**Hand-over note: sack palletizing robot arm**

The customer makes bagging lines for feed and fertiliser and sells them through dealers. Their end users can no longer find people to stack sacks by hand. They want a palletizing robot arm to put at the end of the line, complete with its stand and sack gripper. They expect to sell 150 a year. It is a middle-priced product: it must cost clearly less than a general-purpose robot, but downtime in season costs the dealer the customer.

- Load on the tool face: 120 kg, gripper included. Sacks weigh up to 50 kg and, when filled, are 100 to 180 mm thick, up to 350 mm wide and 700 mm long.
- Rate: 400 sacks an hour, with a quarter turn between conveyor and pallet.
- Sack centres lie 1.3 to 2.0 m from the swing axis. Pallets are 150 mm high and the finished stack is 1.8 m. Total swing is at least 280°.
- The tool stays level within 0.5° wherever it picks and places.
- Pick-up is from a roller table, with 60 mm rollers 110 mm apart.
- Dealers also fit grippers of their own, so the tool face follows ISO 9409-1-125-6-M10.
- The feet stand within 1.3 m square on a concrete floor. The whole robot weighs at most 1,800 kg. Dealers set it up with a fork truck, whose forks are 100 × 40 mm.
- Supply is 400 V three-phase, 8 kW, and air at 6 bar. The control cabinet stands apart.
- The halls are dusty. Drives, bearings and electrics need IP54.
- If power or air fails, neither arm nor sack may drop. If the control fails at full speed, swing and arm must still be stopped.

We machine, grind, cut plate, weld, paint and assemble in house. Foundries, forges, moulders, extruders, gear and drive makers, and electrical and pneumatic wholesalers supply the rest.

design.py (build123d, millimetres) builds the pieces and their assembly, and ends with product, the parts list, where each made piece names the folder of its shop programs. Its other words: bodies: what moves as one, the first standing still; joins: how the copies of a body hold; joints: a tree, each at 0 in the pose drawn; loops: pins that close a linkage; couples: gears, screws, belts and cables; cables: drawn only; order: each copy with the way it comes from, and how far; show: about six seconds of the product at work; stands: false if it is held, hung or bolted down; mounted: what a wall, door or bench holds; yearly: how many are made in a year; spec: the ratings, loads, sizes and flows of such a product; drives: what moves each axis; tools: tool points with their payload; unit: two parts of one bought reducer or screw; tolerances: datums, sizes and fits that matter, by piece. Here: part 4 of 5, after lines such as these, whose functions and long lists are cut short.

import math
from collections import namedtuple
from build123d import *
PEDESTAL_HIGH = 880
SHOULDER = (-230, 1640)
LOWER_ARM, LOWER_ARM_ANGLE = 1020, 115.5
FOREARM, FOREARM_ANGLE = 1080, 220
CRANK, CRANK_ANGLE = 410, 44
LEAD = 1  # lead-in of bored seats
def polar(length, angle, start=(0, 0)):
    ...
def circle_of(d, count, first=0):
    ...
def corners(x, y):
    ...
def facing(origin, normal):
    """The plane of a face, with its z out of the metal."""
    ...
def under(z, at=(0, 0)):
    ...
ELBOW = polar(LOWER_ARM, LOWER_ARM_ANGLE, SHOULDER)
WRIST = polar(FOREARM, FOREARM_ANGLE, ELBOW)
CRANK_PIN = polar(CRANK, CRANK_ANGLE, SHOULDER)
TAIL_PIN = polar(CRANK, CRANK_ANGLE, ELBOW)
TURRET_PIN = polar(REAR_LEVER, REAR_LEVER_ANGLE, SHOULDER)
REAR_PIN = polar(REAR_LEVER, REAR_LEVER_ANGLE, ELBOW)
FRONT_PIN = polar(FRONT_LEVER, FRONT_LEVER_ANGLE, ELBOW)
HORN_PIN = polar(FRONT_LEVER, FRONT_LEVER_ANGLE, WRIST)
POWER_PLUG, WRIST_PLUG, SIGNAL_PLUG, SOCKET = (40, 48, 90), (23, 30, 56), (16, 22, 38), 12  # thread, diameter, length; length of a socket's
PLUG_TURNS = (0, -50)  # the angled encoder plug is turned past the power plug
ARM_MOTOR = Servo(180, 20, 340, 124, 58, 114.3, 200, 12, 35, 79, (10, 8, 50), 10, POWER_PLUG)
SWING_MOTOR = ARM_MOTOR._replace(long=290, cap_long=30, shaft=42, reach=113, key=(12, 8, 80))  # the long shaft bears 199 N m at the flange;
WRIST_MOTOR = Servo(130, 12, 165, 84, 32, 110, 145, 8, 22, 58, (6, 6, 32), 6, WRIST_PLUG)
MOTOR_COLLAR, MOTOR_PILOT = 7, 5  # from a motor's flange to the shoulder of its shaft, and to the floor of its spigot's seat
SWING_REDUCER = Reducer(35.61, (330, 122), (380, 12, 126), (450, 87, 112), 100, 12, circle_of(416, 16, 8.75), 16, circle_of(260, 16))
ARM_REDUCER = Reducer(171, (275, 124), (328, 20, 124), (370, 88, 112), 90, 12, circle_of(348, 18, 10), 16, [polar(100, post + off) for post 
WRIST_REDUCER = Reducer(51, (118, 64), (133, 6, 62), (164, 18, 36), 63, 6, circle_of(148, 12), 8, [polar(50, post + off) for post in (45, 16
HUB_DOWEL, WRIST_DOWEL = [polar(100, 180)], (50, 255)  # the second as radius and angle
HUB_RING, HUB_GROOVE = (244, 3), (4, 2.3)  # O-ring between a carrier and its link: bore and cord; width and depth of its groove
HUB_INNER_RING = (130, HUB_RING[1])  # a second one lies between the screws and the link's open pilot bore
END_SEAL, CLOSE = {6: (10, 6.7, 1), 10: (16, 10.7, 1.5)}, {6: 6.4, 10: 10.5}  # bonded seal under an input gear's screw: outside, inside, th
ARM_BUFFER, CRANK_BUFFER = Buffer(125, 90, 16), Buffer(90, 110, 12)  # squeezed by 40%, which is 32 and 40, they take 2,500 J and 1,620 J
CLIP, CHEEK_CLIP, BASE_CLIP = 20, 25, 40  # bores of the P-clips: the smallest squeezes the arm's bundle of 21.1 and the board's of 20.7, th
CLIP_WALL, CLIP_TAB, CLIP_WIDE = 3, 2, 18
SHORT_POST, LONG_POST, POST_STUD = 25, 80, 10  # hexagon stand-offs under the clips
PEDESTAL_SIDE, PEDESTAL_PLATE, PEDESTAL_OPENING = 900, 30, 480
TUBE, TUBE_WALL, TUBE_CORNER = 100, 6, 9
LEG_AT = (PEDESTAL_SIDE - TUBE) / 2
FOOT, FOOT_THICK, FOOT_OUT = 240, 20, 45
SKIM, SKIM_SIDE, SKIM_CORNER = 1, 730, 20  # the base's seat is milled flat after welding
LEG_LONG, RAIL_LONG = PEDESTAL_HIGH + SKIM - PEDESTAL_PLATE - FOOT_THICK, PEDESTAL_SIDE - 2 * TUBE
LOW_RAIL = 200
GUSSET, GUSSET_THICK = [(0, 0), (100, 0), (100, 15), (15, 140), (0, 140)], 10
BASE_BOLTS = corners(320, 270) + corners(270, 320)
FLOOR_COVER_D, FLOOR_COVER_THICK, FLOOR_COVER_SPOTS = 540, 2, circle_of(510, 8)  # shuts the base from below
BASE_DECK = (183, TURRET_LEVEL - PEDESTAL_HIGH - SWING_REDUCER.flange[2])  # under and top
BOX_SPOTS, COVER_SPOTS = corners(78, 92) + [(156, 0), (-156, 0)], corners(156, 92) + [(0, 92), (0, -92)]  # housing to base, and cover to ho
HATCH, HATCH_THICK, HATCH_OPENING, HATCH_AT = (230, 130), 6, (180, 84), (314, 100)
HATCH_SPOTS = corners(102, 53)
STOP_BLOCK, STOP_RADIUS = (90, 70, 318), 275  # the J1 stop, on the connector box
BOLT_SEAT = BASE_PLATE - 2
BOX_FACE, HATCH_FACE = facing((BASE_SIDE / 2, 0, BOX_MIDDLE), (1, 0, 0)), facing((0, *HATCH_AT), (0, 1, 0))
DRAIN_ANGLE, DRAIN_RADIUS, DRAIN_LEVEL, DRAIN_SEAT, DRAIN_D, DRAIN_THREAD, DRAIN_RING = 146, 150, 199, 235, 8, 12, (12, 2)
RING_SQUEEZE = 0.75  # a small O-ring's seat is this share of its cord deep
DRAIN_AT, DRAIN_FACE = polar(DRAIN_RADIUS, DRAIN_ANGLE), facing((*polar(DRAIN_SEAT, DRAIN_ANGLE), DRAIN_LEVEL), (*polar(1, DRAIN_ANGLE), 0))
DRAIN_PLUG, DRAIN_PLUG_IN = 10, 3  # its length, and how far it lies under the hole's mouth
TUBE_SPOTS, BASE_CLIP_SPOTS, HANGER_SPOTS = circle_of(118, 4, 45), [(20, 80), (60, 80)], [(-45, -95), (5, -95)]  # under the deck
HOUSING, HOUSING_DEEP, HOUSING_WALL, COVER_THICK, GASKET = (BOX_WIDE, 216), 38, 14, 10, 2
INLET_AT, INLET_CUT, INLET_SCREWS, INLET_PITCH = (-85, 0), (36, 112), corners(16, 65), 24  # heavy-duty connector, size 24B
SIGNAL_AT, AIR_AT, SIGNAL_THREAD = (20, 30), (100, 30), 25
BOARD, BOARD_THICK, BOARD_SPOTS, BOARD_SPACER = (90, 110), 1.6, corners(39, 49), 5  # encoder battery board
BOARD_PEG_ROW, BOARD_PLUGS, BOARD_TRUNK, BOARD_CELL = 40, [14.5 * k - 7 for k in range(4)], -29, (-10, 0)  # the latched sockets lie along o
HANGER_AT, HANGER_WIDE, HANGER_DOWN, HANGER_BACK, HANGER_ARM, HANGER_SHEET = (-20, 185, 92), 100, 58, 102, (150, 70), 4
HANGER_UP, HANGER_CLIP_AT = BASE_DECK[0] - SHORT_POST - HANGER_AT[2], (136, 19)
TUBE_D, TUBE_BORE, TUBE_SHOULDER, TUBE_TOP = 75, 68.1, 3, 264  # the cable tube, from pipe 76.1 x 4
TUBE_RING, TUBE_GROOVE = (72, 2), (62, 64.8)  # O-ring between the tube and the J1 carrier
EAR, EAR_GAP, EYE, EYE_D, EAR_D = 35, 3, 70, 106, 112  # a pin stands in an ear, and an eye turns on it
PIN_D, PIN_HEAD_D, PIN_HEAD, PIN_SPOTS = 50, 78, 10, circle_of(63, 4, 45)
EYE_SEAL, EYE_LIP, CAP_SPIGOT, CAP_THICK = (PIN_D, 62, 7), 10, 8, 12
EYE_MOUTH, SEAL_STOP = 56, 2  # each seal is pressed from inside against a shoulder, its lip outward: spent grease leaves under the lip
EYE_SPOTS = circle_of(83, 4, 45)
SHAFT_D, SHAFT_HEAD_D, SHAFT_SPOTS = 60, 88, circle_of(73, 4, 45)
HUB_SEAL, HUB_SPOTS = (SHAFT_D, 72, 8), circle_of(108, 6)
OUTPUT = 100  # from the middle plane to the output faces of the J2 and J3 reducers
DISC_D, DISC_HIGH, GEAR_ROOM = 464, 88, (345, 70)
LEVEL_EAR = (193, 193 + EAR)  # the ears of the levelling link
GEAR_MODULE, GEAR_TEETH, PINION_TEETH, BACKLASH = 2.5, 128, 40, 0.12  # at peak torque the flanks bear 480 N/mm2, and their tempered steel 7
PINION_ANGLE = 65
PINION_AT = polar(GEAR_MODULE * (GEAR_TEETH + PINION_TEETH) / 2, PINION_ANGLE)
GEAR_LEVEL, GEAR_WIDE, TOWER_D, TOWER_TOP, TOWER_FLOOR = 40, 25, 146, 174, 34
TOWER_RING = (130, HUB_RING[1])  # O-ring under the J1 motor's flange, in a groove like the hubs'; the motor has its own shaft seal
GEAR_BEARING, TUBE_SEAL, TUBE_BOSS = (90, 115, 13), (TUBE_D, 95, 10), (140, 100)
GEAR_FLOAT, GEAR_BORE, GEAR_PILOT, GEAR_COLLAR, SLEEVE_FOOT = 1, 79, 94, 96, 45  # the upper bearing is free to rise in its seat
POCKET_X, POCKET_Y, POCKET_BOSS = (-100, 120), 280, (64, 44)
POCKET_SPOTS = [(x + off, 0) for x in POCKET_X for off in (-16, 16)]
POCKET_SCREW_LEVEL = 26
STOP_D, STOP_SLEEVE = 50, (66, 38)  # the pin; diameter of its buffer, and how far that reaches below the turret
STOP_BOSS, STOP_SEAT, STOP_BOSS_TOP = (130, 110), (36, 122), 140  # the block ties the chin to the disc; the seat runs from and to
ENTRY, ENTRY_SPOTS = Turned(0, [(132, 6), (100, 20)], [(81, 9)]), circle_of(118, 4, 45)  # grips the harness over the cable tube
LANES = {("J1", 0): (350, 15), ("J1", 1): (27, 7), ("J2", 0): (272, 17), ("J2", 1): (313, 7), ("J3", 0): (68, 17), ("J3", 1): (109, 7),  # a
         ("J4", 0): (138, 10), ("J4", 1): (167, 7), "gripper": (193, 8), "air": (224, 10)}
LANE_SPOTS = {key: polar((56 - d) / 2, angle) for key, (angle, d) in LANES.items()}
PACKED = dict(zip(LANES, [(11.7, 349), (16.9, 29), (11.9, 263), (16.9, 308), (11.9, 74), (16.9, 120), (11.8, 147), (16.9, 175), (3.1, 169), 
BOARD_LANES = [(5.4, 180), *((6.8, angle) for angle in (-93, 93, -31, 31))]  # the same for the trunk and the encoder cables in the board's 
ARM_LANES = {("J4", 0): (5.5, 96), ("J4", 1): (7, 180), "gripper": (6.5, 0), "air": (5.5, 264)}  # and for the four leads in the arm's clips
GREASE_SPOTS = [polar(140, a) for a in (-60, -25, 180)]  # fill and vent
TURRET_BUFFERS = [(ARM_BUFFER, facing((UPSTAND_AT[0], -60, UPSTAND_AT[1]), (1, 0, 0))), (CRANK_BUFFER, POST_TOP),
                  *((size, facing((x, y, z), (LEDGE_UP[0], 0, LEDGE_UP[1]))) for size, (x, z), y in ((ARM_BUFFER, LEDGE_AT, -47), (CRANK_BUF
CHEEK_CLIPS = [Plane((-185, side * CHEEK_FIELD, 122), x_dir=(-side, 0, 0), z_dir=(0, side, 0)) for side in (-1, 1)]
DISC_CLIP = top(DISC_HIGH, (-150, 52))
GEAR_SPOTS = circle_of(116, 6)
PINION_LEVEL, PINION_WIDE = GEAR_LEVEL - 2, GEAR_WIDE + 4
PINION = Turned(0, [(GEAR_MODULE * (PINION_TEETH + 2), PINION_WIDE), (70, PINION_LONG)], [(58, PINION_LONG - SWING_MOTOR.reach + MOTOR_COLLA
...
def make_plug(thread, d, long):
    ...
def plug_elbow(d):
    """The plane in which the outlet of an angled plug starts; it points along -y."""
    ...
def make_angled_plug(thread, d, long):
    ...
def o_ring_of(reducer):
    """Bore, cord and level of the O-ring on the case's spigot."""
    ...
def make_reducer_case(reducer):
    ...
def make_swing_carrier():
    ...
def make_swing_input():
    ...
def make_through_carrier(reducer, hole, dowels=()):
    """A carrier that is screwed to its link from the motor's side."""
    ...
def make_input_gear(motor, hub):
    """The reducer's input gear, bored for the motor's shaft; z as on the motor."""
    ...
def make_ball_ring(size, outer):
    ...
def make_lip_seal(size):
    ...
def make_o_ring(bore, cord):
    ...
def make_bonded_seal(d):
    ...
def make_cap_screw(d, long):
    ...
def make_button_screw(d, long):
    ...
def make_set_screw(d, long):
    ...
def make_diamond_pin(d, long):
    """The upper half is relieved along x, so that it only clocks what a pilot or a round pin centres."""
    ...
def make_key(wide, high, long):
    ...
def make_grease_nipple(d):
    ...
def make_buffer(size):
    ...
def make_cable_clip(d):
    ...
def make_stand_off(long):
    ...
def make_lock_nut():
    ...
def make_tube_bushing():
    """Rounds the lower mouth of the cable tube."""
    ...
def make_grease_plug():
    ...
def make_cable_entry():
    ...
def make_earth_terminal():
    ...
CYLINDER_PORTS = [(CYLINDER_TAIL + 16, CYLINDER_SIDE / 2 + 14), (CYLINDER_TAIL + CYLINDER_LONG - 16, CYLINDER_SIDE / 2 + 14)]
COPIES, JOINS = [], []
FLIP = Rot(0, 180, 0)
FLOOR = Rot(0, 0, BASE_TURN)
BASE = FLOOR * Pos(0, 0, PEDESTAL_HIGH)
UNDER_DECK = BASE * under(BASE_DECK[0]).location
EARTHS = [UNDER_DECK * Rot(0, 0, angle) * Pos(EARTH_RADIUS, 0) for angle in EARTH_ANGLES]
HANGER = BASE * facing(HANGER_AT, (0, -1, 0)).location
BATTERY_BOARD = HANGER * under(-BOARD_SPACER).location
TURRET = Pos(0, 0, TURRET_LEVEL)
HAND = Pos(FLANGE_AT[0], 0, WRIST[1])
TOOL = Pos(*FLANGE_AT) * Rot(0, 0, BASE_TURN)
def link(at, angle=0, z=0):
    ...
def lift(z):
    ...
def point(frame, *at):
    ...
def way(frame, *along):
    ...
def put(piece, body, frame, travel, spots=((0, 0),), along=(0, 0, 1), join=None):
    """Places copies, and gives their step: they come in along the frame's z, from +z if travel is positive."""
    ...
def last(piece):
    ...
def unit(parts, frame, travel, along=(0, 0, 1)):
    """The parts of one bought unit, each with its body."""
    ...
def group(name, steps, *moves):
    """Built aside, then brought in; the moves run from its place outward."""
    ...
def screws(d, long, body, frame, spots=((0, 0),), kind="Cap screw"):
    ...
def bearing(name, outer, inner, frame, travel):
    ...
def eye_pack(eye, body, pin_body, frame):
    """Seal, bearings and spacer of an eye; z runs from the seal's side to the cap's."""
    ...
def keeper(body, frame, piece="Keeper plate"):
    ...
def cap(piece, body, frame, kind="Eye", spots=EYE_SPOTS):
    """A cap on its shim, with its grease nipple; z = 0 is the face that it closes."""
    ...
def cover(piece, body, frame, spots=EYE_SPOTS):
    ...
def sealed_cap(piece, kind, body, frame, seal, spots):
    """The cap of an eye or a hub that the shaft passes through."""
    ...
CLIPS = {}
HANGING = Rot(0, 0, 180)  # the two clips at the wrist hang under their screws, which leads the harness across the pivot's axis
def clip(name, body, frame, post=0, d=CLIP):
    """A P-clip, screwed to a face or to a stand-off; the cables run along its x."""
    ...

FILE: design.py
def pin(piece, body, frame, long, spots=PIN_SPOTS):
    """A pin and the screws of its head; z runs from under the head along the pin."""
    return [put(piece, body, frame, -long - 10), screws(6, 16, body, frame * lift(6.5 - PIN_HEAD) * FLIP, spots, "Thread lock screw")]


def pinned_eye(body, pin_body, frame, ear):
    return [*pin("Link pin", pin_body, ear, EAR + EYE), *keeper(pin_body, frame * lift(EYE - CAP_SPIGOT)), *cap("Eye cap", body, frame * lift(EYE))]


def hub_pack(spacer, shaft_body, frame, half):
    """Bearings, caps and seals of one of the forearm's hubs."""
    steps = []
    for side in (frame * FLIP, frame):
        steps += [bearing("Hub bearing", "forearm", shaft_body, side * lift(half - CAP_SPIGOT) * FLIP, -50), *sealed_cap("Hub cap", "Hub", "forearm", side * lift(half), HUB_SEAL, HUB_SPOTS)]
        if side is not frame:
            steps.append(put(spacer, shaft_body, frame, 2 * half))
    return steps


MOTORS = {}


def motor(axis, name, size, body, frame, gear_steps, travel, screw_long, turn=0, plugs=("Motor plug", "Encoder plug")):
    """A servo motor with its key and gear, its screws and its two plugs."""
    rotor, shaft = f"{axis} rotor", frame * Rot(0, 0, turn)
    parts = unit([(f"{name} {part}", body) for part in ("housing", "stator", "brake", "encoder")], frame, 10)
    parts["put"] += put(f"{name} rotor", rotor, shaft, 10)["put"]
    MOTORS[axis] = (size, body, frame, [last(f"{name} stator"), last(f"{name} rotor")])
    key_seat = shaft * Plane.YZ.location * Pos(0, key_level(size), size.shaft / 2 - 0.625 * size.key[1])
    steps = [parts, put("Key {}x{}x{}".format(*size.key), rotor, key_seat, 15), *gear_steps(rotor, shaft)]
    return [*group(f"{axis} motor", steps, way(frame, 0, 0, travel)), screws(size.screw, screw_long, body, frame * lift(size.flange), circle_of(size.circle, 4, 45)),
            *(put(plug, body, frame * face.location * Rot(0, 0, turned_by), 20) for plug, face, turned_by in zip(plugs, motor_sockets(size), PLUG_TURNS))]


def input_gear(piece, size):
    """The seal under its screw keeps the grease from the keyway, which leads past the lip seal to the motor."""
    seat = lift(-size.reach - 22) * FLIP
    return lambda rotor, shaft: [put(piece, rotor, shaft, -size.reach), put(f"Bonded seal M{size.end_screw}", rotor, shaft * seat, 30),
                                 screws(size.end_screw, 40, rotor, shaft * seat * lift(END_SEAL[size.end_screw][2]), kind="Thread lock screw")]


def pedestal_steps():
    quarters = [FLOOR * Rot(0, 0, 90 * k) for k in range(4)]
    steps = [put("Pedestal foot", "frame", FLOOR, 50, [Rot(0, 0, 90 * k) * Pos(LEG_AT + FOOT_OUT, LEG_AT + FOOT_OUT) for k in range(4)])]
    for k, quarter in enumerate(quarters, 1):  # MAG fillet welds all round
        steps.append(put("Pedestal leg", "frame", quarter * Pos(LEG_AT, LEG_AT, FOOT_THICK + LEG_LONG / 2), 50, join=("weld", f"Pedestal foot-{k}")))
        gussets = [Rot(0, 0, turn) * Pos(TUBE / 2, GUSSET_THICK / 2) * Plane.XZ.location for turn in (0, 90)]
        steps.append(put("Pedestal gusset", "frame", quarter * Pos(LEG_AT, LEG_AT, FOOT_THICK), 900, gussets, join=("weld", f"Pedestal foot-{k}", f"Pedestal leg-{k}")))
    for level in (LOW_RAIL, FOOT_THICK + LEG_LONG - TUBE / 2):
        for k, quarter in enumerate(quarters, 1):
            steps.append(put("Pedestal rail", "frame", quarter * Pos(0, LEG_AT, level) * Plane.YZ.location, 150, along=(1, 0, 0), join=("weld", f"Pedestal leg-{k}", f"Pedestal leg-{k % 4 + 1}")))
    under_top = [f"Pedestal leg-{k}" for k in (1, 2, 3, 4)] + [f"Pedestal rail-{k}" for k in (5, 6, 7, 8)]
    return steps + [put("Pedestal top", "frame", BASE * lift(SKIM - PEDESTAL_PLATE), 50, join=("weld", *under_top))]


def swing_steps():
    """J1: turret, reducer and base are screwed together upside down, then set on the pedestal."""
    carrier, case = BASE * lift(BASE_DECK[1]), TURRET * lift(-SWING_REDUCER.flange[2])
    gear, tube = TURRET * lift(GEAR_LEVEL) * Rot(0, 0, PINION_ANGLE), BASE * lift(BASE_DECK[0] - 10)
    stop = TURRET * Pos(-STOP_RADIUS, 0)
    stop_pin = [put("Stop pin", "turret", stop, 10), put("Swing stop buffer", "turret", stop, 170, join=("press", "Stop pin-1"))]
    reducer = [unit([("J1 reducer case", "turret")], case, 10), bearing("Gear bearing", "frame", "J1 gear", case * lift(SLEEVE_FOOT), 90),
               put("J1 reducer input sleeve", "J1 gear", case * Rot(0, 0, PINION_ANGLE), 90), put("Centre gear", "J1 gear", gear, 20),
               screws(8, 30, "J1 gear", gear * lift(GEAR_WIDE - 8.5), GEAR_SPOTS), bearing("Gear bearing", "turret", "J1 gear", TURRET * lift(GEAR_ROOM[1]), 20),
               put("J1 O-ring", "turret", case * lift(o_ring_of(SWING_REDUCER)[2]), 20)]
    JOINS.append([last("Gear bearing inner ring"), "Centre gear-1", "press"])
    reducer[0]["put"] += put("J1 reducer carrier", "frame", carrier, 10)["put"]
    cable_tube = [put("Tube flange", "frame", tube, 10), put("Cable tube", "frame", tube, 30, join=("press", "Tube flange-1")),
                  put("Tube O-ring", "frame", tube * lift(sum(TUBE_GROOVE) / 2), 210), put("Tube bushing", "frame", tube, -20, join=("press", "Tube flange-1"))]
    board = [put("Board bracket", "frame", HANGER, 10), put("Board spacer", "frame", BATTERY_BOARD * lift(-BOARD_SPACER), 10, BOARD_SPOTS), put("Battery board", "frame", BATTERY_BOARD, 10),
             screws(4, 12, "frame", BATTERY_BOARD * lift(BOARD_THICK), BOARD_SPOTS, "Thread lock screw"), *clip("board", "frame", HANGER * under(0, HANGER_CLIP_AT).location)]
    swing = [put("Turret", "turret", TURRET, 10), put("Tube seal", "turret", TURRET * lift(TUBE_BOSS[1] - TUBE_SHOULDER) * FLIP, 110, join=("press", "Turret-1")),
             *group("J1 reducer", reducer, [0, 0, -120]), put("Cap screw M12x45", "turret", case * lift(SWING_REDUCER.flange[1]), -60, [Pos(*spot) * FLIP for spot in SWING_REDUCER.case_spots]),
             *group("stop pin", stop_pin, [0, 0, -130]), screws(12, 35, "turret", stop * lift(STOP_BOSS_TOP), kind="Thread lock screw"),
             put("J1 drain O-ring", "frame", carrier * Pos(*DRAIN_AT, -RING_SQUEEZE * DRAIN_RING[1] / 2), -10),
             put("Base", "frame", BASE, -120), screws(16, 60, "frame", BASE * lift(BASE_DECK[0]) * FLIP, SWING_REDUCER.spots), put("Drain plug", "frame", BASE * DRAIN_FACE.location * lift(-DRAIN_PLUG_IN), 20),
             *group("cable tube", cable_tube, [0, 0, -460]), screws(6, 20, "frame", tube * FLIP, TUBE_SPOTS),
             *(step for earth in EARTHS for step in (
                 put("Earth terminal", "frame", earth, 10), put("Toothed lock washer M6", "frame", earth * lift(1), 10), screws(6, 12, "frame", earth * lift(1.7), kind="Earth screw"))),
             *(step for k, spot in enumerate(BASE_CLIP_SPOTS, 1) for step in clip(f"base {k}", "frame", UNDER_DECK * Pos(*spot), SHORT_POST, BASE_CLIP)),
             put(f"Stand-off {SHORT_POST}", "frame", UNDER_DECK, 20, HANGER_SPOTS), *group("battery board", board, [0, 0, -200]),
             screws(6, 12, "frame", UNDER_DECK * lift(SHORT_POST + HANGER_SHEET), HANGER_SPOTS, "Thread lock screw")]
    return [*group("swing unit", swing, [0, 0, 100]), *(step for spot in BASE_BOLTS for step in (put("Washer M20", "frame", BASE * Pos(*spot, BOLT_SEAT), 20), screws(20, 60, "frame", BASE * Pos(*spot, BOLT_SEAT + 3)))),
            put("Grease nipple M8", "turret", TURRET * lift(DISC_HIGH), 15, GREASE_SPOTS[:1]), put("Grease plug", "turret", TURRET * lift(DISC_HIGH), 15, GREASE_SPOTS[1:]),
            put("Cable entry", "turret", TURRET * lift(TUBE_BOSS[1]), 20), screws(4, 12, "turret", TURRET * lift(TUBE_BOSS[1] + ENTRY.outside[0][1]), ENTRY_SPOTS, "Thread lock screw"),
            *(put("Arm stop buffer" if size == ARM_BUFFER else "Crank stop buffer", "turret", TURRET * face.location, 30) for size, face in TURRET_BUFFERS),
            *(step for name, face in zip(("J2", "J3"), CHEEK_CLIPS) for step in clip(name, "turret", TURRET * face.location, d=CHEEK_CLIP)), *clip("turret", "turret", TURRET * DISC_CLIP.location)]


COVER = BASE * BOX_FACE.location * lift(2 * GASKET + HOUSING_DEEP + COVER_THICK)


def connector_steps():
    box, hatch, below = (BASE * face.location for face in (BOX_FACE, HATCH_FACE, under(SKIM - PEDESTAL_PLATE)))
    return [put("Box gasket", "frame", box, 10), put("Connector housing", "frame", box * lift(GASKET), 10), screws(6, 45, "frame", box * lift(GASKET + HOUSING_DEEP - 6.5), BOX_SPOTS),
            put("Box gasket", "frame", box * lift(GASKET + HOUSING_DEEP), 10), put("Connector cover", "frame", COVER * lift(-COVER_THICK), 10),
            screws(6, 25, "frame", COVER, COVER_SPOTS), put("Power inlet", "frame", COVER * Pos(*INLET_AT), 30), screws(4, 12, "frame", COVER * Pos(*INLET_AT, 4), INLET_SCREWS, "Thread lock screw"),
            put("Power hood", "frame", COVER * Pos(*INLET_AT, 28), 30), put("Signal socket", "frame", COVER, 30, [SIGNAL_AT]), put("Air coupling", "frame", COVER, 30, [AIR_AT]),
            put("Hatch gasket", "frame", hatch, 10), put("Battery hatch", "frame", hatch * lift(GASKET), 10), screws(6, 16, "frame", hatch * lift(GASKET + HATCH_THICK), HATCH_SPOTS),
            put("Floor gasket", "frame", below, 10), put("Floor cover", "frame", below * lift(GASKET), 10), screws(6, 16, "frame", below * lift(GASKET + FLOOR_COVER_THICK), FLOOR_COVER_SPOTS)]

def shoulder_steps():
    """J2 and J3: each reducer goes in through its cheek, and is screwed to its link through the carrier."""
    arm, crank = link(SHOULDER, LOWER_ARM_ANGLE), link(SHOULDER, CRANK_ANGLE)
    window, outlet = (arm * face.location for face in WINDOW_FACES)
    lower = [put("Lower arm", "lower arm", arm, 10), put("Diamond pin 12x24", "lower arm", arm * lift(OUTPUT - 13), 20, HUB_DOWEL, join=("press", "Lower arm-1"))]
    holder = [put("Window cover", "lower arm", window, 10), *clip("window", "lower arm", window * Pos(*WINDOW_POST) * Rot(180, 0, 0), SHORT_POST),
              put("Lock nut M6", "lower arm", window * Pos(*WINDOW_POST, WINDOW_THICK), 15)]
    lower += [*group("window cover", holder, way(window, 0, 0, 70)), put("Outlet cover", "lower arm", outlet, 10),
              *(screws(6, 12, "lower arm", face * lift(WINDOW_THICK), WINDOW_SPOTS, "Button screw") for face in (window, outlet)),
              put("Grommet", "lower arm", outlet * lift(WINDOW_THICK), 20, join=("press", "Outlet cover-1")), *clip("lower arm", "lower arm", arm * ARM_CLIP.location, SHORT_POST),
              put("Cable liner", "lower arm", arm * facing((*polar(ARM_HUB_D / 2 - 13, ARM_INLET[0]), ARM_INLET[1]), (*polar(1, ARM_INLET[0]), 0)).location, 40, join=("press", "Lower arm-1")),
              *(put("Crank stop buffer", "lower arm", arm * face.location, 30) for face in (FOLD_SEAT, STRETCH_SEAT))]
    pinned = [put("Crank", "crank", crank, 10), put("Diamond pin 12x24", "crank", crank * Rot(180, 0, 0) * lift(OUTPUT - 13), 20, HUB_DOWEL, join=("press", "Crank-1"))]
    steps = group("crank", pinned, way(crank, 500, 0, 0)) + group("lower arm", lower, way(arm, 500, 0, 0))
    for axis, body, cheek, output in (("J2", "lower arm", link(SHOULDER), arm), ("J3", "crank", link(SHOULDER) * FLIP, crank * Rot(180, 0, 0))):
        case, carrier = cheek * lift(OUTPUT), output * lift(OUTPUT)
        lid = case * lift(ARM_REDUCER.flange[2])
        reducer = put("Arm reducer case", "turret", case, 140)
        reducer["put"] += put("Arm reducer carrier", body, carrier, 140)["put"]
        steps += [*(put(piece, body, carrier * lift(-HUB_GROOVE[1] / 2), 140) for piece in ("Hub O-ring", "Hub inner O-ring")), reducer,
                  screws(16, 130, body, carrier * lift(ARM_REDUCER.carrier[1] - 19), ARM_REDUCER.spots, "Thread lock screw"),  # the compound keeps the grease out of the link
                  put("Arm O-ring", "turret", case * lift(o_ring_of(ARM_REDUCER)[2]), 20),
                  put("Motor plate", "turret", lid, 30), screws(12, 65, "turret", lid * lift(PLATE_RIM - 12.5), ARM_REDUCER.case_spots),
                  put("Drive seal", "turret", lid * lift(PLATE_HIGH - MOTOR_PILOT - LEAD) * FLIP, -40, join=("press", last("Motor plate"))), put("Grease nipple M8", "turret", lid * lift(PLATE_HIGH), 15, PLATE_GREASE[1:]),
                  put("Grease plug", "turret", lid * lift(PLATE_HIGH), 15, PLATE_GREASE[:1]),
                  *motor(axis, "Arm motor", ARM_MOTOR, "turret", lid * lift(PLATE_HIGH), input_gear("Arm reducer input gear", ARM_MOTOR), 130, 45)]
    pinion = lambda rotor, shaft: [put("Swing pinion", rotor, shaft * lift(PINION_LEVEL - TOWER_TOP), -90),
                                   *({**step, "travel": 100} for step in keeper(rotor, shaft * lift(PINION_LEVEL + PINION.inside[0][1] - TOWER_TOP) * FLIP, "Wrist keeper plate"))]
    steps.append(put("J1 motor O-ring", "turret", TURRET * Pos(*PINION_AT, TOWER_TOP - HUB_GROOVE[1] / 2), 20))
    steps += motor("J1", "Swing motor", SWING_MOTOR, "turret", TURRET * Pos(*PINION_AT, TOWER_TOP) * Rot(0, 0, 90), pinion, 160, 40, PINION_ANGLE + 180 / PINION_TEETH,
                   ("Angled motor plug", "Angled encoder plug"))
    for side in (-1, 1):
        face = TURRET * facing((POCKET_MIDDLE[0], side * POCKET_Y, 0), (0, -1, 0)).location * lift(-POCKET_PLATE_THICK * (side > 0))
        tube = TURRET * Pos(POCKET_MIDDLE[0], side * (POCKET_Y + POCKET_PLATE_THICK + POCKET[0] / 2), POCKET_MIDDLE[1]) * Plane.YZ.location
        pocket = [put("Pocket plate", "turret", face * Pos(0, POCKET_PLATE[1] / 2), 10), put("Fork pocket", "turret", tube, side * 20, along=(1, 0, 0), join=("weld", last("Pocket plate")))]
        heads = TURRET * facing((0, side * (POCKET_Y + POCKET_PLATE_THICK), POCKET_SCREW_LEVEL), (0, side, 0)).location
        steps += [*group(last("Fork pocket").lower(), pocket, [0, 50 * side, 0]), screws(12, 35, "turret", heads, POCKET_SPOTS)]
    return steps


def linkage_steps():
    elbow, tail = link(ELBOW, FOREARM_ANGLE), link(TAIL_PIN, FOREARM_ANGLE)
    forearm = [put("Forearm", "forearm", elbow, 10), *hub_pack("Elbow spacer", "lower arm", elbow, ELBOW_HUB[1]), *hub_pack("Wrist spacer", "wrist", link(WRIST, FOREARM_ANGLE), WRIST_HUB[1]),
               *(put("Grease nipple M6", "forearm", elbow * face.location, 10) for face in FOREARM_NIPPLES),
               *(put("Grommet", "forearm", elbow * face.location, 20, join=("press", "Forearm-1")) for face in FOREARM_WAYS)]
    steps = [*group("forearm", forearm, way(link(ELBOW, LOWER_ARM_ANGLE), 300, 0, 0)), *pin("Elbow shaft", "lower arm", link(ELBOW, LOWER_ARM_ANGLE, -ELBOW_FORK[1]), ELBOW_SHAFT.outside[-1][1], SHAFT_SPOTS),
             put("Elbow sleeve", "lower arm", elbow, 150), *clip("elbow", "forearm", elbow * FOREARM_CLIPS[0].location, LONG_POST), *clip("forearm", "forearm", elbow * FOREARM_CLIPS[1].location * HANGING, LONG_POST)]
    triangle = [put("Elbow triangle", "triangle", link(ELBOW), 10), *eye_pack("Elbow triangle-1", "triangle", "lower arm", link(ELBOW, 0, LEVEL_EAR[1] - EYE))]
    steps += [*group("triangle", triangle, [0, -80, 0]), *keeper("lower arm", link(ELBOW, 0, LEVEL_EAR[1] - CAP_SPIGOT)), *cap("Triangle cap", "triangle", link(ELBOW, 0, LEVEL_EAR[1]))]

    ends = [(body, link(at, LOWER_ARM_ANGLE, LEVEL_LINK.eye + EYE) * FLIP, link(at, 0, LEVEL_EAR[1]) * FLIP) for body, at in (("turret", TURRET_PIN), ("triangle", REAR_PIN))]
    level = [put("Levelling link", "levelling link", link(TURRET_PIN, LOWER_ARM_ANGLE, LEVEL_LINK.eye + EYE / 2 - LEVEL_LINK.off), 10)]
    level += [step for body, eye, ear in ends for step in eye_pack("Levelling link-1", "levelling link", body, eye)]
    steps += [*group("levelling link", level, [250, 0, 120]), *(step for body, eye, ear in ends for step in pinned_eye("levelling link", body, eye, ear))]

    low, high = (link(at, LOWER_ARM_ANGLE, REAR_LINK.eye) for at in (CRANK_PIN, TAIL_PIN))
    rear = [put("Rear link", "rear link", low * lift(EYE / 2), 10), put("Crank seal", "rear link", low * lift(SEAL_STOP + CRANK_SEAL[2]) * FLIP, -EYE, join=("press", "Rear link-1")),
            bearing("Crank bearing", "rear link", "crank", low * lift(CRANK_LIP), EYE), bearing("Crank bearing", "rear link", "crank", low * lift(EYE - CRANK_LIP) * FLIP, -EYE),
            *eye_pack("Rear link-1", "rear link", "forearm", high), *sealed_cap("Seal cap", "Eye", "rear link", high * lift(EYE), EYE_SEAL, EYE_SPOTS),
            put("Grease nipple M6", "rear link", low * lift(EYE / 2) * TAIL_NIPPLE.location, 10)]
    return steps + [*group("rear link", rear, [200, 0, 150]), *pin("Crank pin", "crank", link(CRANK_PIN, CRANK_ANGLE, CRANK_EAR[0] + PIN_HEAD), CRANK_PIN_STEPS.outside[-1][1], CRANK_PIN_SPOTS),
                    *keeper("crank", low * lift(EYE - CRANK_LIP), "Crank keeper plate"), *cap("Crank eye cap", "rear link", low * lift(EYE), "Crank", CRANK_EYE_SPOTS),
                    *pin("Tail shaft", "forearm", tail * lift(-TAIL_FORK[1]), TAIL_SHAFT.outside[-1][1]), put("Tail sleeve", "forearm", tail, 80),
                    *keeper("forearm", tail * lift(TAIL_SLEEVE.outside[0][1])), *cover("Pivot cover", "forearm", tail * lift(TAIL_FORK[1]))]


def wrist_steps():
    case, pivot = HAND * lift(WRIST_OUTPUT), link(WRIST)
    reducer = put("J4 reducer case", "wrist", case, 10)
    reducer["put"] += put("J4 reducer carrier", "tool", TOOL * lift(FLANGE_THICK), 10)["put"]
    flange = [put("Tool flange", "tool", TOOL, 10), put("Diamond pin 8x16", "tool", TOOL * Rot(0, 0, WRIST_DOWEL[1]) * Pos(WRIST_DOWEL[0], 0, FLANGE_THICK - 9), 20, join=("press", "Tool flange-1")),
              put("J4 drain O-ring", "tool", TOOL * Pos(*J4_DRAIN_AT, FLANGE_THICK - RING_SQUEEZE * J4_DRAIN_RING[1] / 2), 10), put("Grease plug", "tool", TOOL * under(J4_DRAIN_SEAT[1], J4_DRAIN_AT).location, 20)]
    wrist = [put("Wrist housing", "wrist", HAND, 10), put("Wrist seal", "wrist", HAND * lift(MOTOR_SEAT - MOTOR_PILOT - LEAD) * FLIP, -30, join=("press", "Wrist housing-1")),
             *group("J4 reducer", [reducer, put("J4 O-ring", "wrist", case * lift(o_ring_of(WRIST_REDUCER)[2]), 20)], [0, 0, -90]),
             screws(6, 30, "wrist", case * lift(WRIST_REDUCER.flange[1]) * FLIP, WRIST_REDUCER.case_spots),
             *(put("Grease plug", "wrist", HAND * face.location, 15) for face in WRIST_GREASE),
             *group("tool flange", flange, [0, 0, -30]), screws(8, 30, "tool", TOOL * under(8.5).location, WRIST_REDUCER.spots),
             *motor("J4", "Wrist motor", WRIST_MOTOR, "wrist", HAND * lift(MOTOR_SEAT) * Rot(0, 0, 180), input_gear("J4 reducer input gear", WRIST_MOTOR), 480, 25, plugs=("Wrist motor plug", "Encoder plug"))]
    steps = [*group("wrist", wrist, [-200, 0, -60]), *pin("Wrist shaft", "wrist", pivot * lift(-WRIST_FORK[1]), WRIST_SHAFT.outside[-1][1], SHAFT_SPOTS), put("Wrist sleeve", "wrist", pivot, 80),
             *keeper("wrist", pivot * lift(WRIST_SLEEVE.outside[0][1]), "Wrist keeper plate"), *cover("Pivot cover", "wrist", pivot * lift(WRIST_FORK[1]))]

    ends = [(body, link(at, FOREARM_ANGLE + turn, ROD_EAR[1] + EAR_GAP), link(at, 0, ROD_EAR[0])) for body, at, turn in (("triangle", FRONT_PIN, 0), ("wrist", HORN_PIN, 180))]
    rod = [put("Levelling rod", "levelling rod", ends[0][1] * Pos(FOREARM / 2, 0, EYE / 2) * Plane.YZ.location, 10)]
    rod += [put("Rod eye", "levelling rod", eye, -30, along=(1, 0, 0), join=("weld", "Levelling rod-1")) for body, eye, ear in ends]  # welded in a jig that sets the centres
    rod += [step for k, (body, eye, ear) in enumerate(ends, 1) for step in eye_pack(f"Rod eye-{k}", "levelling rod", body, eye)]
    return steps + [*group("levelling rod", rod, [-100, 0, 150]), *(step for body, eye, ear in ends for step in pinned_eye("levelling rod", body, eye, ear)),
                    put("Hose eye", "wrist", HAND * HOSE_EYE.location, 20), *clip("wrist", "wrist", HAND * WRIST_CLIP.location * HANGING, SHORT_POST)]


SIDES = {"near": TOOL * Plane.XZ.location, "far": TOOL * Rot(0, 0, 180) * Plane.XZ.location}  # x outward, y up, z along the jaw
JAWS = {side: frame * Pos(JAW_X, JAW_Z) for side, frame in SIDES.items()}
CYLINDERS = {side: frame * Pos(LEVER_TIP[0] - CYLINDER_SPAN, LEVER_TIP[1], LEVER_AT) for side, frame in JAWS.items()}
DECK = TOOL * lift(-ADAPTER_LONG)
PRESS = DECK * lift(-TOP_PLATE_THICK)
REED_SPOTS = [(CYLINDER_TAIL + 52, 0), (CYLINDER_TAIL + CYLINDER_LONG - 52, 0)]


def jaw_steps(side):
    jaw, body, cylinder = JAWS[side], f"{side} jaw", CYLINDERS[side]
    bar = jaw * Pos(*BAR_AT)
    fingers = [put("Finger bar", body, bar, 10), put("Finger", body, bar, -40, [(0, 0, z) for z in FINGER_ROW], (0, 1, 0), ("weld", last("Finger bar")))]  # TIG
    fingers.append(put("Finger strap", body, bar * Pos((FINGER_D + STRAP[0]) / 2, -STRAP_DOWN), 20, along=(1, 0, 0), join=("weld", *fingers[1]["put"])))
    steps = [put("Jaw shaft", body, jaw, 10)]
    for piece, plate_at, hub_at, long in JAW_ARMS:  # MAG fillet welds on both sides, in a jig that clocks the keyway
        arm = [put(piece, body, jaw * lift(plate_at), 10), put(f"{piece} hub", body, jaw * lift(hub_at), -40, join=("weld", last(piece)))]
        steps += [put("Key {}x{}x{}".format(*JAW_KEY, long), body, jaw * facing((0, JAW_SHAFT_D / 2 - JAW_KEYSEAT, hub_at + long / 2), (0, 1, 0)).location, 15),
                  *group(last(piece).lower() + " with hub", arm, way(jaw, 0, 0, math.copysign(220, hub_at))),
                  screws(8, 12, body, jaw * facing((-JAW_SHAFT_GROUND / 2 - 12, 0, hub_at + HUB_SCREW_AT), (-1, 0, 0)).location, kind="Thread lock set screw")]
    steps += [*group(f"{side} fingers", fingers, way(jaw, -250, 0, 0)), screws(10, 40, body, bar * BAR_HOLES[1].face.location, BAR_HOLES[1].spots, "Thread lock button screw")]
    for end in (jaw * lift(END_BAR_AT), jaw * FLIP * lift(END_BAR_AT)):
        steps += [unit([("Pillow block", "tool"), ("Pillow block insert", body)], end, 60),
                  screws(6, 6, body, end * facing((0, -JAW_SHAFT_GROUND / 2 - 6, BLOCK_SET_SCREW), (0, -1, 0)).location, kind="Set screw")]
    foot, spots = jaw * facing((0, BLOCK_HIGH - BLOCK_FOOT[2], 0), (0, -1, 0)).location, corners(BLOCK_BOLTS / 2, END_BAR_AT)
    steps = [*group(body, steps, way(jaw, *polar(-200, LEVER_ANGLE), 0)), *(step for spot in spots for step in (put("Washer M10", "tool", foot, 70, [spot]), screws(10, 35, "tool", foot * lift(2), [spot])))]

    beam = SIDES[side] * Pos(-BEAM_AT, BEAM_LEVEL, LEVER_AT)
    seat = beam * facing((-BEAM[0] / 2, 0, 0), (-1, 0, 0)).location
    nuts = [put("Slot nut", "tool", seat * Pos(*spot, BEAM_SLOT[1][1]) * Rot(0, 0, 90), BEAM_LONG, along=(1, 0, 0)) for spot in sorted(BRACKET_SPOTS)]
    bracket = [put("Bracket foot", "tool", seat, 10), put("Cylinder bracket", "tool", beam * lift(-BRACKET_THICK / 2), -20, along=(1, 0, 0), join=("weld", last("Bracket foot")))]  # MAG, all round
    steps[:0] = [*group(f"{side} bracket", bracket, way(seat, 0, 0, 30)), screws(8, 20, "tool", seat * lift(BRACKET_THICK), BRACKET_SPOTS, "Thread lock screw")]
    steps.append(unit([("Jaw cylinder", f"{side} cylinder"), ("Jaw cylinder rod", f"{side} rod")], cylinder, 60, (0, 1, 0)))
    steps[-1]["put"] += put("Reed switch", f"{side} cylinder", cylinder * lift(CYLINDER_SIDE / 2 - 2), 10, REED_SPOTS)["put"]
    steps.append(put("Clevis spacer", f"{side} cylinder", cylinder, 40, [(0, 0, REAR_CLEVIS.gap / 2 - CLEVIS_SPACER), (0, 0, -REAR_CLEVIS.gap / 2)], (0, 1, 0)))
    for piece, size, x, holder in (("Rear clevis pin", REAR_CLEVIS, 0, f"{side} cylinder"), ("Clevis pin", ROD_CLEVIS, CYLINDER_SPAN, f"{side} rod")):
        steps += [put(f"{piece} {size.pin}", holder, cylinder * Pos(x, 0, size.wide / 2), size.wide + 10),
                  put(f"E-clip {size.groove}", holder, cylinder * Pos(x, 0, -size.wide / 2 - 0.22 - size.clip[1]) * Rot(0, 0, -90), -20, along=(1, 0, 0))]
    return nuts, steps


def gripper_steps():
    (near_nuts, near), (far_nuts, far) = jaw_steps("near"), jaw_steps("far")
    frame = SIDES["near"] * Pos(0, BEAM_LEVEL)
    steps = [put("Gripper plate", "tool", PRESS, 10), put("Gripper beam", "tool", frame, -20, [(BEAM_AT, 0), (-BEAM_AT, 0)], (0, 1, 0)),
             *(put("Slot nut", "tool", PRESS * Pos(*spot, BEAM_SLOT[1][1]) * Rot(0, 0, 90), BEAM_LONG, along=(1, 0, 0)) for spot in sorted(BEAM_SPOTS)),
             screws(8, 25, "tool", DECK, BEAM_SPOTS), *near_nuts, *far_nuts]
    for end in (frame * lift(END_BAR_AT), frame * FLIP * lift(END_BAR_AT)):
        steps += [put("End bar", "tool", end, 20), screws(8, 50, "tool", end * lift(BEAM[0] / 2 - 8.5), END_BAR_SPOTS)]
    press = put("Press cylinder", "tool", PRESS, -20)
    press["put"] += put("Press slide", "press", PRESS * lift(-PRESS_OUT), -20)["put"]
    valves = [Rot(0, 0, turn) * Pos(VALVE_AT, 0) for turn in (0, 180)]
    steps += [put("Hose eye", "tool", DECK, 20, [DECK_EYE]), press, screws(8, 30, "tool", DECK, PRESS_SPOTS, "Countersunk screw"), put("Solenoid valve", "tool", DECK, 20, valves), put("Sensor box", "tool", DECK, 20, [(0, SENSOR_BOX_AT)]),
              put("Air block", "tool", DECK, 20, [(0, AIR_BLOCK_AT)]), screws(4, 30, "tool", DECK * lift(VALVE[2]), TOP_PLATE_HOLES[3].spots), *near, *far]
    sheet = PRESS * lift(-PRESS_BODY[2] - 16 - PRESS_OUT - PRESS_SHEET)
    return [put("Diamond pin 10x20", "tool", TOOL * lift(11), -20, [Pos(*TOOL_PINS[0]) * FLIP * Rot(0, 0, 90)], join=("press", "Tool flange-1")), put("Gripper adapter", "tool", TOOL, -20),
            {**screws(10, 30, "tool", TOOL * lift(-14) * FLIP, TOOL_SPOTS), "travel": 110},
            *(put(piece, "tool", DECK * Pos(*spot, 11) * FLIP * Rot(0, 0, 90), 20, join=("press", "Gripper adapter-1")) for piece, spot in zip(("Diamond pin 10x20", "Round pin 10x20"), TOOL_PINS)),
            *group("gripper", steps, [0, 0, -100]), put("Washer M12", "tool", PRESS * FLIP, 10, ADAPTER_SPOTS), screws(12, 35, "tool", PRESS * FLIP * lift(2.5), ADAPTER_SPOTS, "Thread lock screw"),
            {"put": put("Press plate", "press", sheet, 1)["put"], "path": [[0, 0, -10], way(TOOL, 0, 600, 0)]}, screws(8, 12, "press", sheet * FLIP, PRESS_SPOTS, "Thread lock button screw")]


ORDER = pedestal_steps() + swing_steps() + shoulder_steps() + linkage_steps() + wrist_steps() + gripper_steps() + connector_steps()


def placed(piece, part):
    return [copy.place * part for copy in COPIES if copy.piece == piece]


# ================================================================ cables and hoses
def headings(stations):
    """At each station, the tangent of the circle through it and its two neighbours."""
    points = [Vector(*at) for body, at in stations]
    legs = [(b - a) / (b - a).length ** 2 for a, b in zip(points, points[1:])]
    return [heading.normalized() for heading in (legs[0], *(a + b for a, b in zip(legs, legs[1:])), legs[-1])]


def on(body, frame, *points):
    return [(body, point(frame, *at)) for at in points]


def beside(stations, lane):
    """The way of one cable in a bundle: its lane is kept square to the bundle's middle line."""
    across, shifted = Vector(1, 0, 0), []
    for (body, at), heading in zip(stations, headings(stations)):
        across = (across - heading * across.dot(heading)).normalized()
        shifted.append((body, list(Vector(*at) + across * lane[0] + heading.cross(across) * lane[1])))
    return shifted


def cable(d, stations, finish="black rubber"):
    return {"d": d, "finish": finish, "through": [[body, [round(v, 1) for v in at], [round(v, 3) for v in heading]] for (body, at), heading in zip(stations, headings(stations))]}


def into_plug(axis, socket):
    size, body, frame, parts = MOTORS[axis]
    (thread, d, long), face = (size.plug, SIGNAL_PLUG)[socket], frame * motor_sockets(size)[socket].location
    if axis == "J1":
        face, long = face * Rot(0, 0, PLUG_TURNS[socket]) * plug_elbow(d).location, long - d / 2
    return on(body, face, (0, 0, long + 1), (0, 0, long))


def clipped(name, along=1, aside=0):
    return on(*CLIPS[name], *((along * x * CLIP_WIDE / 2, aside, 0) for x in (-1, 1)))


def through(body, face, out=1):
    """Through a grommet, outward or inward."""
    return on(body, face, (0, 0, -FOREARM_WALL), (0, 0, 4))[::out]


AIR_HOSE = "#d9dde0 plastic"
ARM_FRAME, FOREARM_FRAME = link(SHOULDER, LOWER_ARM_ANGLE), link(ELBOW, FOREARM_ANGLE)
# From the base's two clips the harness hangs in a loop: 1.25 m up to the cable entry take J1's twist, 130 degrees a metre.
BASE_LOOP = [*on("frame", BASE, (0, 0, 190), (0, 0, 165), (0, 34, 88), (-18, 112, 52), (-100, 160, 42), (-180, 98, 42), (-198, -10, 50), (-160, -92, 82), (-75, -114, 122)), *clipped("base 1"), *clipped("base 2")]
TUBE_UP = on("turret", TURRET, (0, 0, TUBE_BOSS[1]), (0, 0, TUBE_BOSS[1] + ENTRY.outside[1][1]))
# The arm's harness is clipped on each side of each joint. It crosses elbow and wrist outside the forks, on the far side.
WRIST_LOOP = [*clipped("forearm", -1), *on("forearm", FOREARM_FRAME, (1008, -4, -171), (1045, 0, -202)), *on("wrist", HAND, (271, 202, -20), (227, 170, -34)), *clipped("wrist", -1)]
ARM_WAY = [*TUBE_UP, *on("turret", TURRET, (-24, 14, 166), (-60, 57, 189), (-84, 89, 160)), *clipped("turret", -1),
           *on("turret", TURRET, (-228, 78, 104), (-293, 78, 150), (-273, 52, 215)),
           *on("lower arm", ARM_FRAME, *((*polar(r, ARM_INLET[0] + off), z) for r, off, z in ((238, -10, -25), (209, 0, 14), (150, 0, ARM_INLET[1]), (120, 0, ARM_INLET[1]))), (60, 30, 18)), *clipped("window"),
           *on("lower arm", ARM_FRAME, (420, 50, 20), (560, 47, -5), (625, 47, -55)), *through("lower arm", ARM_FRAME * WINDOW_FACES[1].location),
           *on("lower arm", ARM_FRAME, (662, 46, -168), (740, 40, -188)), *clipped("lower arm"), *on("lower arm", ARM_FRAME, (945, 18, -205)),
           *on("forearm", FOREARM_FRAME, (0, -25, -232), (-20, -105, -200)), *clipped("elbow"), *on("forearm", FOREARM_FRAME, (135, -127, -155)), *through("forearm", FOREARM_FRAME * FOREARM_WAYS[0].location, -1),
           *on("forearm", FOREARM_FRAME, (190, -118, -20), (270, -120, 0), (420, -122, 0), (540, -114, 0), (700, -66, 15), (780, -50, 18), (835, -43, -10)), *through("forearm", FOREARM_FRAME * FOREARM_WAYS[1].location),
           *on("forearm", FOREARM_FRAME, (880, -25, -137)), *WRIST_LOOP]
WAYS = {  # the way on from the cable entry, or from the wrist's clip
    ("J1", 0): on("turret", TURRET, (42, -8, 178), (110, -14, 198), (205, -5, 185), (245, 85, 190), (235, 170, 250)),
    ("J1", 1): on("turret", TURRET, (42, 8, 166), (110, -8, 182), (215, -14, 170), (262, 70, 195), (245, 125, 330), (222, 140, 425)),
    ("J2", 0): [*on("turret", TURRET, (8, -48, 177), (20, -118, 192), (4, -196, 168), (-75, -228, 147)), *clipped("J2", -1, -3.5), *on("turret", TURRET, (-255, -252, 138), (-268, -340, 132), (-236, -475, 135), (-230, -545, 175))],
    ("J2", 1): [*on("turret", TURRET, (26, -46, 180), (38, -118, 196), (16, -204, 178), (-75, -230, 160)), *clipped("J2", -1, 8.8), *on("turret", TURRET, (-265, -250, 150), (-282, -340, 136), (-250, -540, 140), (-232, -622, 200))],
    ("J3", 0): [*on("turret", TURRET, (-8, 42, 168), (-21, 92, 181), (-15, 140, 168), (-10, 188, 142), (-40, 237, 127), (-99, 246, 124)), *clipped("J3", 1, -3.5), *on("turret", TURRET, (-255, 252, 138), (-268, 340, 132), (-236, 475, 135), (-230, 545, 175))],
    ("J3", 1): [*on("turret", TURRET, (-16, 44, 154), (-22, 92, 160), (-10, 155, 136), (-4, 210, 124), (-62, 268, 136)), *clipped("J3", 1, 8.8), *on("turret", TURRET, (-265, 250, 150), (-282, 340, 136), (-250, 540, 140), (-232, 622, 200))],
    ("J4", 0): on("wrist", HAND, (110, 180, -22), (40, 190, 30)),
    ("J4", 1): on("wrist", HAND, (110, 172, 0), (35, 170, 98))}
HOSE_LOOP = [*on("wrist", HAND, (128, 155, -15), (108, 146, 38), (106, 108, 97), (100, 30, 125), (90, -50, 160), (45, -75, 220), (22, -95, 285), (HORN[0] + 50, HOSE_EYE.origin.Y, 322)), *on("wrist", HAND * HOSE_EYE.location, (0, 0, 24), (-45, 0, 28)),
             *on("wrist", HAND, (-260, -50, 385), (-400, 0, 350), (-450, 0, 230), (-375, 0, 50), (-265, 0, -110)), *on("tool", DECK, (-267, -69, 82), (-236, -59, 42), (-135, -60, 38), (*DECK_EYE, 24))]  # 1,200 between the eyes: one turn round the barrel takes 1,070


def through_j1(key, upper=TUBE_UP):
    radius, angle = PACKED[key]
    return beside(BASE_LOOP, polar(radius, -angle))[::-1] + beside(TUBE_UP, LANE_SPOTS[key]) + beside(upper, polar(*ARM_LANES.get(key, (0, 0))))[len(TUBE_UP):]


def from_board(k):
    """From the trunk's socket (0) or an encoder's, along the bracket and through its clip."""
    y, (across, up) = (BOARD_TRUNK, *BOARD_PLUGS)[k], polar(*BOARD_LANES[k])
    return (on("frame", BATTERY_BOARD, *((x, y, BOARD_THICK + 3.5) for x in (BOARD_PEG_ROW + 3, BOARD_PEG_ROW + 16)))
            + on(*CLIPS["board"], *((x, across, up) for x in (-CLIP_WIDE / 2, CLIP_WIDE / 2))))


def from_inlet(x, y, *depths):
    return on("frame", COVER * Pos(*INLET_AT), *((x, y, -COVER_THICK - 8 - depth) for depth in depths))

def motor_cable(axis, socket):
    """From the power inlet to a motor and its brake, or from the battery board to its encoder."""
    number = int(axis[1])
    row = number - 2.5
    start = (from_board(number) + on("frame", BASE * lift(-9 * row), (185, 155, 84), (218, 60, 86), (208, -40, 96), (150, -100, 122)) if socket
             else from_inlet(0, INLET_PITCH * row, 0, 12))
    return cable(LANES[axis, socket][1], start + through_j1((axis, socket), ARM_WAY if axis == "J4" else TUBE_UP) + WAYS[axis, socket] + into_plug(axis, socket))


def earth_lead(k):
    """The green and yellow core of a large motor's cable (0 to 2), or the lead of the inlet's frame (3), to its screw of the earth point."""
    return cable(5, from_inlet(12, INLET_PITCH * (k - 1.5), 0, 12) + on("frame", EARTHS[k], (95, 0, 22), (50, 0, 4), (27.5, 0, 3.4), (26.5, 0, 3.4)), "#9bb52a plastic")


def floor_lead(d, at, out, spread, finish="black rubber"):
    """From the base's connectors down to the floor, and away to the cabinet."""
    x, y, z = (BASE.inverse() * COVER * Pos(*at, out)).position
    return cable(d, on("frame", BASE, (x, y, z), (x + 1, y, z), (690 + spread, y + 40, z - 150), (640 + spread, y + 110, -330), (545 + spread, y + 190, -690),
                       (590 + spread, y + 150, d / 2 + 30 - PEDESTAL_HIGH), (720, y + 60, d / 2 - PEDESTAL_HIGH), (730, y + 54, d / 2 - PEDESTAL_HIGH), (900, y - 40, d / 2 - PEDESTAL_HIGH)), finish)


def gripper_lines():
    lines, high = [], VALVE[2] / 2
    from_box = lambda k: on("tool", DECK * Pos(SENSOR_SOCKETS[k], SENSOR_BOX_AT, SENSOR_BOX[2] + 10), (0, 0, 0), (0, 0, 1))
    for k, (side, cylinder) in enumerate(CYLINDERS.items()):
        toward, twin, reed = 2 * k - 1, 7 * k - 3.5, CYLINDER_SIDE / 2 + 1
        for (x, y), outlet in zip(CYLINDER_PORTS, (11, -11)):
            port = on(f"{side} cylinder", cylinder, (x, y - 7, -11), (x, y - 7, -10))
            lines.append(cable(6, on("tool", DECK, (VALVE_AT + 32, outlet, high + twin), (VALVE_AT + 33, outlet, high + twin), (VALVE_AT + 68, outlet + 23 * toward, 36), (VALVE_AT + 46, 84 * toward + outlet, 58)) + port, AIR_HOSE))
        for end, spot in enumerate(REED_SPOTS):  # the open and the shut switch each have a socket
            lead = on(f"{side} cylinder", cylinder * Pos(*spot), (26, 54, -24), (30, 42, reed + 3), (30, 14, reed + 6), (14, 0, reed), (13, 0, reed))
            lines.append(cable(3, from_box(2 + 2 * k + end) + on("tool", DECK, (-30 + 12 * end, -92, 50), (-62 + 4 * end, -25, 41), (-55 + 4 * end, 60, 41)) * k + lead))
        valve = toward * VALVE_AT  # a lead to each of its two coils, and its air
        lines.append(cable(4, from_box(9 * k) + on("tool", DECK, (toward * 96, -90, 60), (valve, -76, VALVE[2]), (valve, -76, VALVE[2] - 1))))
        lines.append(cable(4, from_box(1 + 7 * k) + on("tool", DECK, (toward * 75, -88, 66), (valve, -30, 56), (valve, 45, 52), (valve, 72, VALVE[2]), (valve, 72, VALVE[2] - 1))))
        outlet, inlet = toward * (AIR_BLOCK[0] / 2 + 12), toward * (VALVE_AT + VALVE_INLET[0])
        lines.append(cable(8, on("tool", DECK * lift(high), (outlet, AIR_BLOCK_AT), (outlet + toward, AIR_BLOCK_AT), (inlet, VALVE_INLET[1] + 1), (inlet, VALVE_INLET[1])), AIR_HOSE))
    for outlet, level in ((11, -30), (-11, -150)):  # between beam and jaw shaft to the press cylinder; this valve's spare ports are plugged
        way_round = [(-VALVE_AT - 32, outlet, high), (-VALVE_AT - 60, outlet, high + 3), (-222, outlet, -20), (-208, outlet, -76), (-160, outlet, -86), (-100, outlet, -87), (-62, outlet, (level - 87) / 2),
                     (-PRESS_BODY[0] / 2 - 1, outlet, level), (-PRESS_BODY[0] / 2, outlet, level)]
        lines.append(cable(6, on("tool", DECK, *way_round), AIR_HOSE))
    edge, switch = -TOP_PLATE[1] / 2 - 5, (AIR_SWITCH[0], AIR_BLOCK_AT)
    return lines + [cable(3, from_box(6) + on("tool", DECK, (24, edge + 10, 47), (25, edge - 6, 30), (20, edge, -14), (10, edge + 25, -38), (0, -75, -40), (0, -PRESS_BODY[1] / 2, -40))),  # the press cylinder's switch
                    cable(3, from_box(7) + on("tool", DECK, (56, -88, 54), (88, 0, 54), (52, 78, 60), (8, 98, 76), (*switch, AIR_SWITCH[1] + 1), (*switch, AIR_SWITCH[1])))]  # the pressure switch


CABLES = [
    floor_lead(30, INLET_AT, 126, 0), floor_lead(14, SIGNAL_AT, 50, -30), floor_lead(10, AIR_AT, 24, -20, AIR_HOSE),
    cable(10, on("frame", COVER * Pos(*SIGNAL_AT), (0, 4, -COVER_THICK - 6), (0, 4, -30)) + on("frame", BASE, (255, 62, 132), (178, 156, 110)) + from_board(0)[::-1]),
    *(motor_cable(*key) for key in WAYS),
    cable(8, on("frame", COVER * Pos(*SIGNAL_AT), (0, -6, -COVER_THICK - 6), (0, -6, -30)) + through_j1("gripper", ARM_WAY + HOSE_LOOP)
          + on("tool", DECK, (-20, -78, 27), (65, -58, 27), (135, -40, 42), (165, -87, 26), (140, -109, 14), (SENSOR_BOX[0] / 2 + 1, SENSOR_BOX_AT, 11), (SENSOR_BOX[0] / 2, SENSOR_BOX_AT, 11))),
    cable(10, on("frame", COVER * Pos(*AIR_AT), (0, 0, -COVER_THICK - 6), (0, 0, -30)) + through_j1("air", ARM_WAY + HOSE_LOOP)
          + on("tool", DECK, (-20, -66, 32), (50, -45, 36), (70, 25, 36)) + on("tool", DECK * Pos(0, AIR_BLOCK_AT) * AIR_MOUTH.location, (0, 0, 1), (0, 0, 0))),
    *(earth_lead(k) for k in range(len(EARTHS))),
    *gripper_lines()]


if __name__ == "__main__":
    assembly = Compound(children=[
        *placed("Pedestal foot", make_pedestal_foot()),  # Pedestal foot
        *placed("Pedestal leg", make_pedestal_leg()),  # Pedestal leg
        *placed("Pedestal gusset", make_pedestal_gusset()),  # Pedestal gusset
        *placed("Pedestal rail", make_pedestal_rail()),  # Pedestal rail
        *placed("Pedestal top", make_pedestal_top()),  # Pedestal top
        *placed("Stop pin", make_stop_pin()),  # Stop pin
        *placed("Swing stop buffer", ring(STOP_SLEEVE[0], STOP_D - 0.1, -STOP_SLEEVE[1], STOP_SEAT[0])),  # Swing stop buffer
        *placed("J1 reducer case", make_reducer_case(SWING_REDUCER)),  # J1 reducer case
        *placed("Gear bearing outer ring", make_ball_ring(GEAR_BEARING, outer=True)),  # Gear bearing outer ring
        *placed("Gear bearing inner ring", make_ball_ring(GEAR_BEARING, outer=False)),  # Gear bearing inner ring
        *placed("J1 reducer input sleeve", make_swing_input()),  # J1 reducer input sleeve
        *placed("Centre gear", make_centre_gear()),  # Centre gear
        *placed("Cap screw M8x30", make_cap_screw(8, 30)),  # Cap screw M8x30
        *placed("J1 O-ring", make_o_ring(*o_ring_of(SWING_REDUCER)[:2])),  # J1 O-ring
        *placed("J1 reducer carrier", make_swing_carrier()),  # J1 reducer carrier
        *placed("Tube flange", make_tube_flange()),  # Tube flange
        *placed("Cable tube", make_cable_tube()),  # Cable tube
        *placed("Tube O-ring", make_o_ring(*TUBE_RING)),  # Tube O-ring
        *placed("Tube bushing", make_tube_bushing()),  # Tube bushing
        *placed("Tube seal", make_lip_seal(TUBE_SEAL)),  # Tube seal
        *placed("Turret", make_turret()),  # Turret
        *placed("Drive seal", make_lip_seal(INPUT_SEAL)),  # Drive seal
        *placed("Cap screw M12x45", make_cap_screw(12, 45)),  # Cap screw M12x45
        *placed("Thread lock screw M12x35", make_cap_screw(12, 35)),  # Thread lock screw M12x35
        *placed("Base", make_base()),  # Base
        *placed("J1 drain O-ring", make_o_ring(*DRAIN_RING)),  # J1 drain O-ring
        *placed("Drain plug", make_set_screw(DRAIN_THREAD, DRAIN_PLUG)),  # Drain plug
        *placed("Cap screw M16x60", make_cap_screw(16, 60)),  # Cap screw M16x60
        *placed("Cap screw M6x20", make_cap_screw(6, 20)),  # Cap screw M6x20
        *placed("Earth terminal", make_earth_terminal()),  # Earth terminal
        *placed("Toothed lock washer M6", ring(11, 6.4, 0, 0.7)),  # Toothed lock washer M6
        *placed("Earth screw M6x12", make_cap_screw(6, 12)),  # Earth screw M6x12
        *placed("Washer M20", ring(37, 21, 0, 3)),  # Washer M20
        *placed("Cap screw M20x60", make_cap_screw(20, 60)),  # Cap screw M20x60
        *placed("Grease nipple M8", make_grease_nipple(8)),  # Grease nipple M8
        *placed("Grease plug", make_grease_plug()),  # Grease plug
        *placed("Cable entry", make_cable_entry()),  # Cable entry
        *placed("Thread lock screw M4x12", make_cap_screw(4, 12)),  # Thread lock screw M4x12
        *placed("Arm stop buffer", make_buffer(ARM_BUFFER)),  # Arm stop buffer
        *placed("Crank stop buffer", make_buffer(CRANK_BUFFER)),  # Crank stop buffer
        *placed("Cable clip 40", make_cable_clip(BASE_CLIP)),  # Cable clip 40
        *placed("Cable clip 20", make_cable_clip(CLIP)),  # Cable clip 20
        *placed("Cable clip 25", make_cable_clip(CHEEK_CLIP)),  # Cable clip 25
        *placed("Thread lock screw M6x12", make_cap_screw(6, 12)),  # Thread lock screw M6x12
        *placed("Stand-off 25", make_stand_off(SHORT_POST)),  # Stand-off 25
        *placed("Stand-off 80", make_stand_off(LONG_POST)),  # Stand-off 80
        *placed("Lock nut M6", make_lock_nut()),  # Lock nut M6
        *placed("Lower arm", make_lower_arm()),  # Lower arm
        *placed("Diamond pin 12x24", make_diamond_pin(12, 24)),  # Diamond pin 12x24
        *placed("Crank", make_crank()),  # Crank
        *placed("Window cover", make_window_cover()),  # Window cover
        *placed("Outlet cover", make_outlet_cover()),  # Outlet cover
        *placed("Button screw M6x12", make_button_screw(6, 12)),  # Button screw M6x12
        *placed("Cable liner", ring(ARM_INLET[2], ARM_INLET[2] - 6, -14, 14)),  # Cable liner
        *placed("Arm reducer case", make_reducer_case(ARM_REDUCER)),  # Arm reducer case
        *placed("Arm reducer carrier", make_through_carrier(ARM_REDUCER, INPUT_SEAL[0] + 2, HUB_DOWEL)),  # Arm reducer carrier
        *placed("Hub O-ring", make_o_ring(*HUB_RING)),  # Hub O-ring
        *placed("Hub inner O-ring", make_o_ring(*HUB_INNER_RING)),  # Hub inner O-ring
        *placed("Thread lock screw M16x130", make_cap_screw(16, 130)),  # Thread lock screw M16x130
        *placed("Arm O-ring", make_o_ring(*o_ring_of(ARM_REDUCER)[:2])),  # Arm O-ring
        *placed("Motor plate", make_motor_plate()),  # Motor plate
        *placed("Cap screw M12x65", make_cap_screw(12, 65)),  # Cap screw M12x65
        *placed("Arm motor housing", make_motor_housing(ARM_MOTOR)),  # Arm motor housing
        *placed("Arm motor stator", make_motor_stator(ARM_MOTOR)),  # Arm motor stator
        *placed("Arm motor brake", make_motor_brake(ARM_MOTOR)),  # Arm motor brake
        *placed("Arm motor encoder", make_motor_encoder(ARM_MOTOR)),  # Arm motor encoder
        *placed("Arm motor rotor", make_motor_rotor(ARM_MOTOR)),  # Arm motor rotor
        *placed("Key 10x8x50", make_key(10, 8, 50)),  # Key 10x8x50
        *placed("Arm reducer input gear", make_input_gear(ARM_MOTOR, INPUT_SEAL[0])),  # Arm reducer input gear
        *placed("Bonded seal M10", make_bonded_seal(ARM_MOTOR.end_screw)),  # Bonded seal M10
        *placed("Thread lock screw M10x40", make_cap_screw(10, 40)),  # Thread lock screw M10x40
        *placed("Motor plug", make_plug(*POWER_PLUG)),  # Motor plug
        *placed("Encoder plug", make_plug(*SIGNAL_PLUG)),  # Encoder plug
        *placed("Angled motor plug", make_angled_plug(*POWER_PLUG)),  # Angled motor plug
        *placed("Angled encoder plug", make_angled_plug(*SIGNAL_PLUG)),  # Angled encoder plug
        *placed("Wrist motor plug", make_plug(*WRIST_PLUG)),  # Wrist motor plug
        *placed("J1 motor O-ring", make_o_ring(*TOWER_RING)),  # J1 motor O-ring
        *placed("Swing motor housing", make_motor_housing(SWING_MOTOR)),  # Swing motor housing
        *placed("Swing motor stator", make_motor_stator(SWING_MOTOR)),  # Swing motor stator
        *placed("Swing motor brake", make_motor_brake(SWING_MOTOR)),  # Swing motor brake
        *placed("Swing motor encoder", make_motor_encoder(SWING_MOTOR)),  # Swing motor encoder
        *placed("Swing motor rotor", make_motor_rotor(SWING_MOTOR)),  # Swing motor rotor
        *placed("Key 12x8x80", make_key(*SWING_MOTOR.key)),  # Key 12x8x80
        *placed("Swing pinion", make_swing_pinion()),  # Swing pinion
        *placed("Keeper plate", make_keeper_plate()),  # Keeper plate
        *placed("Thread lock button screw M10x25", make_button_screw(10, 25)),  # Thread lock button screw M10x25
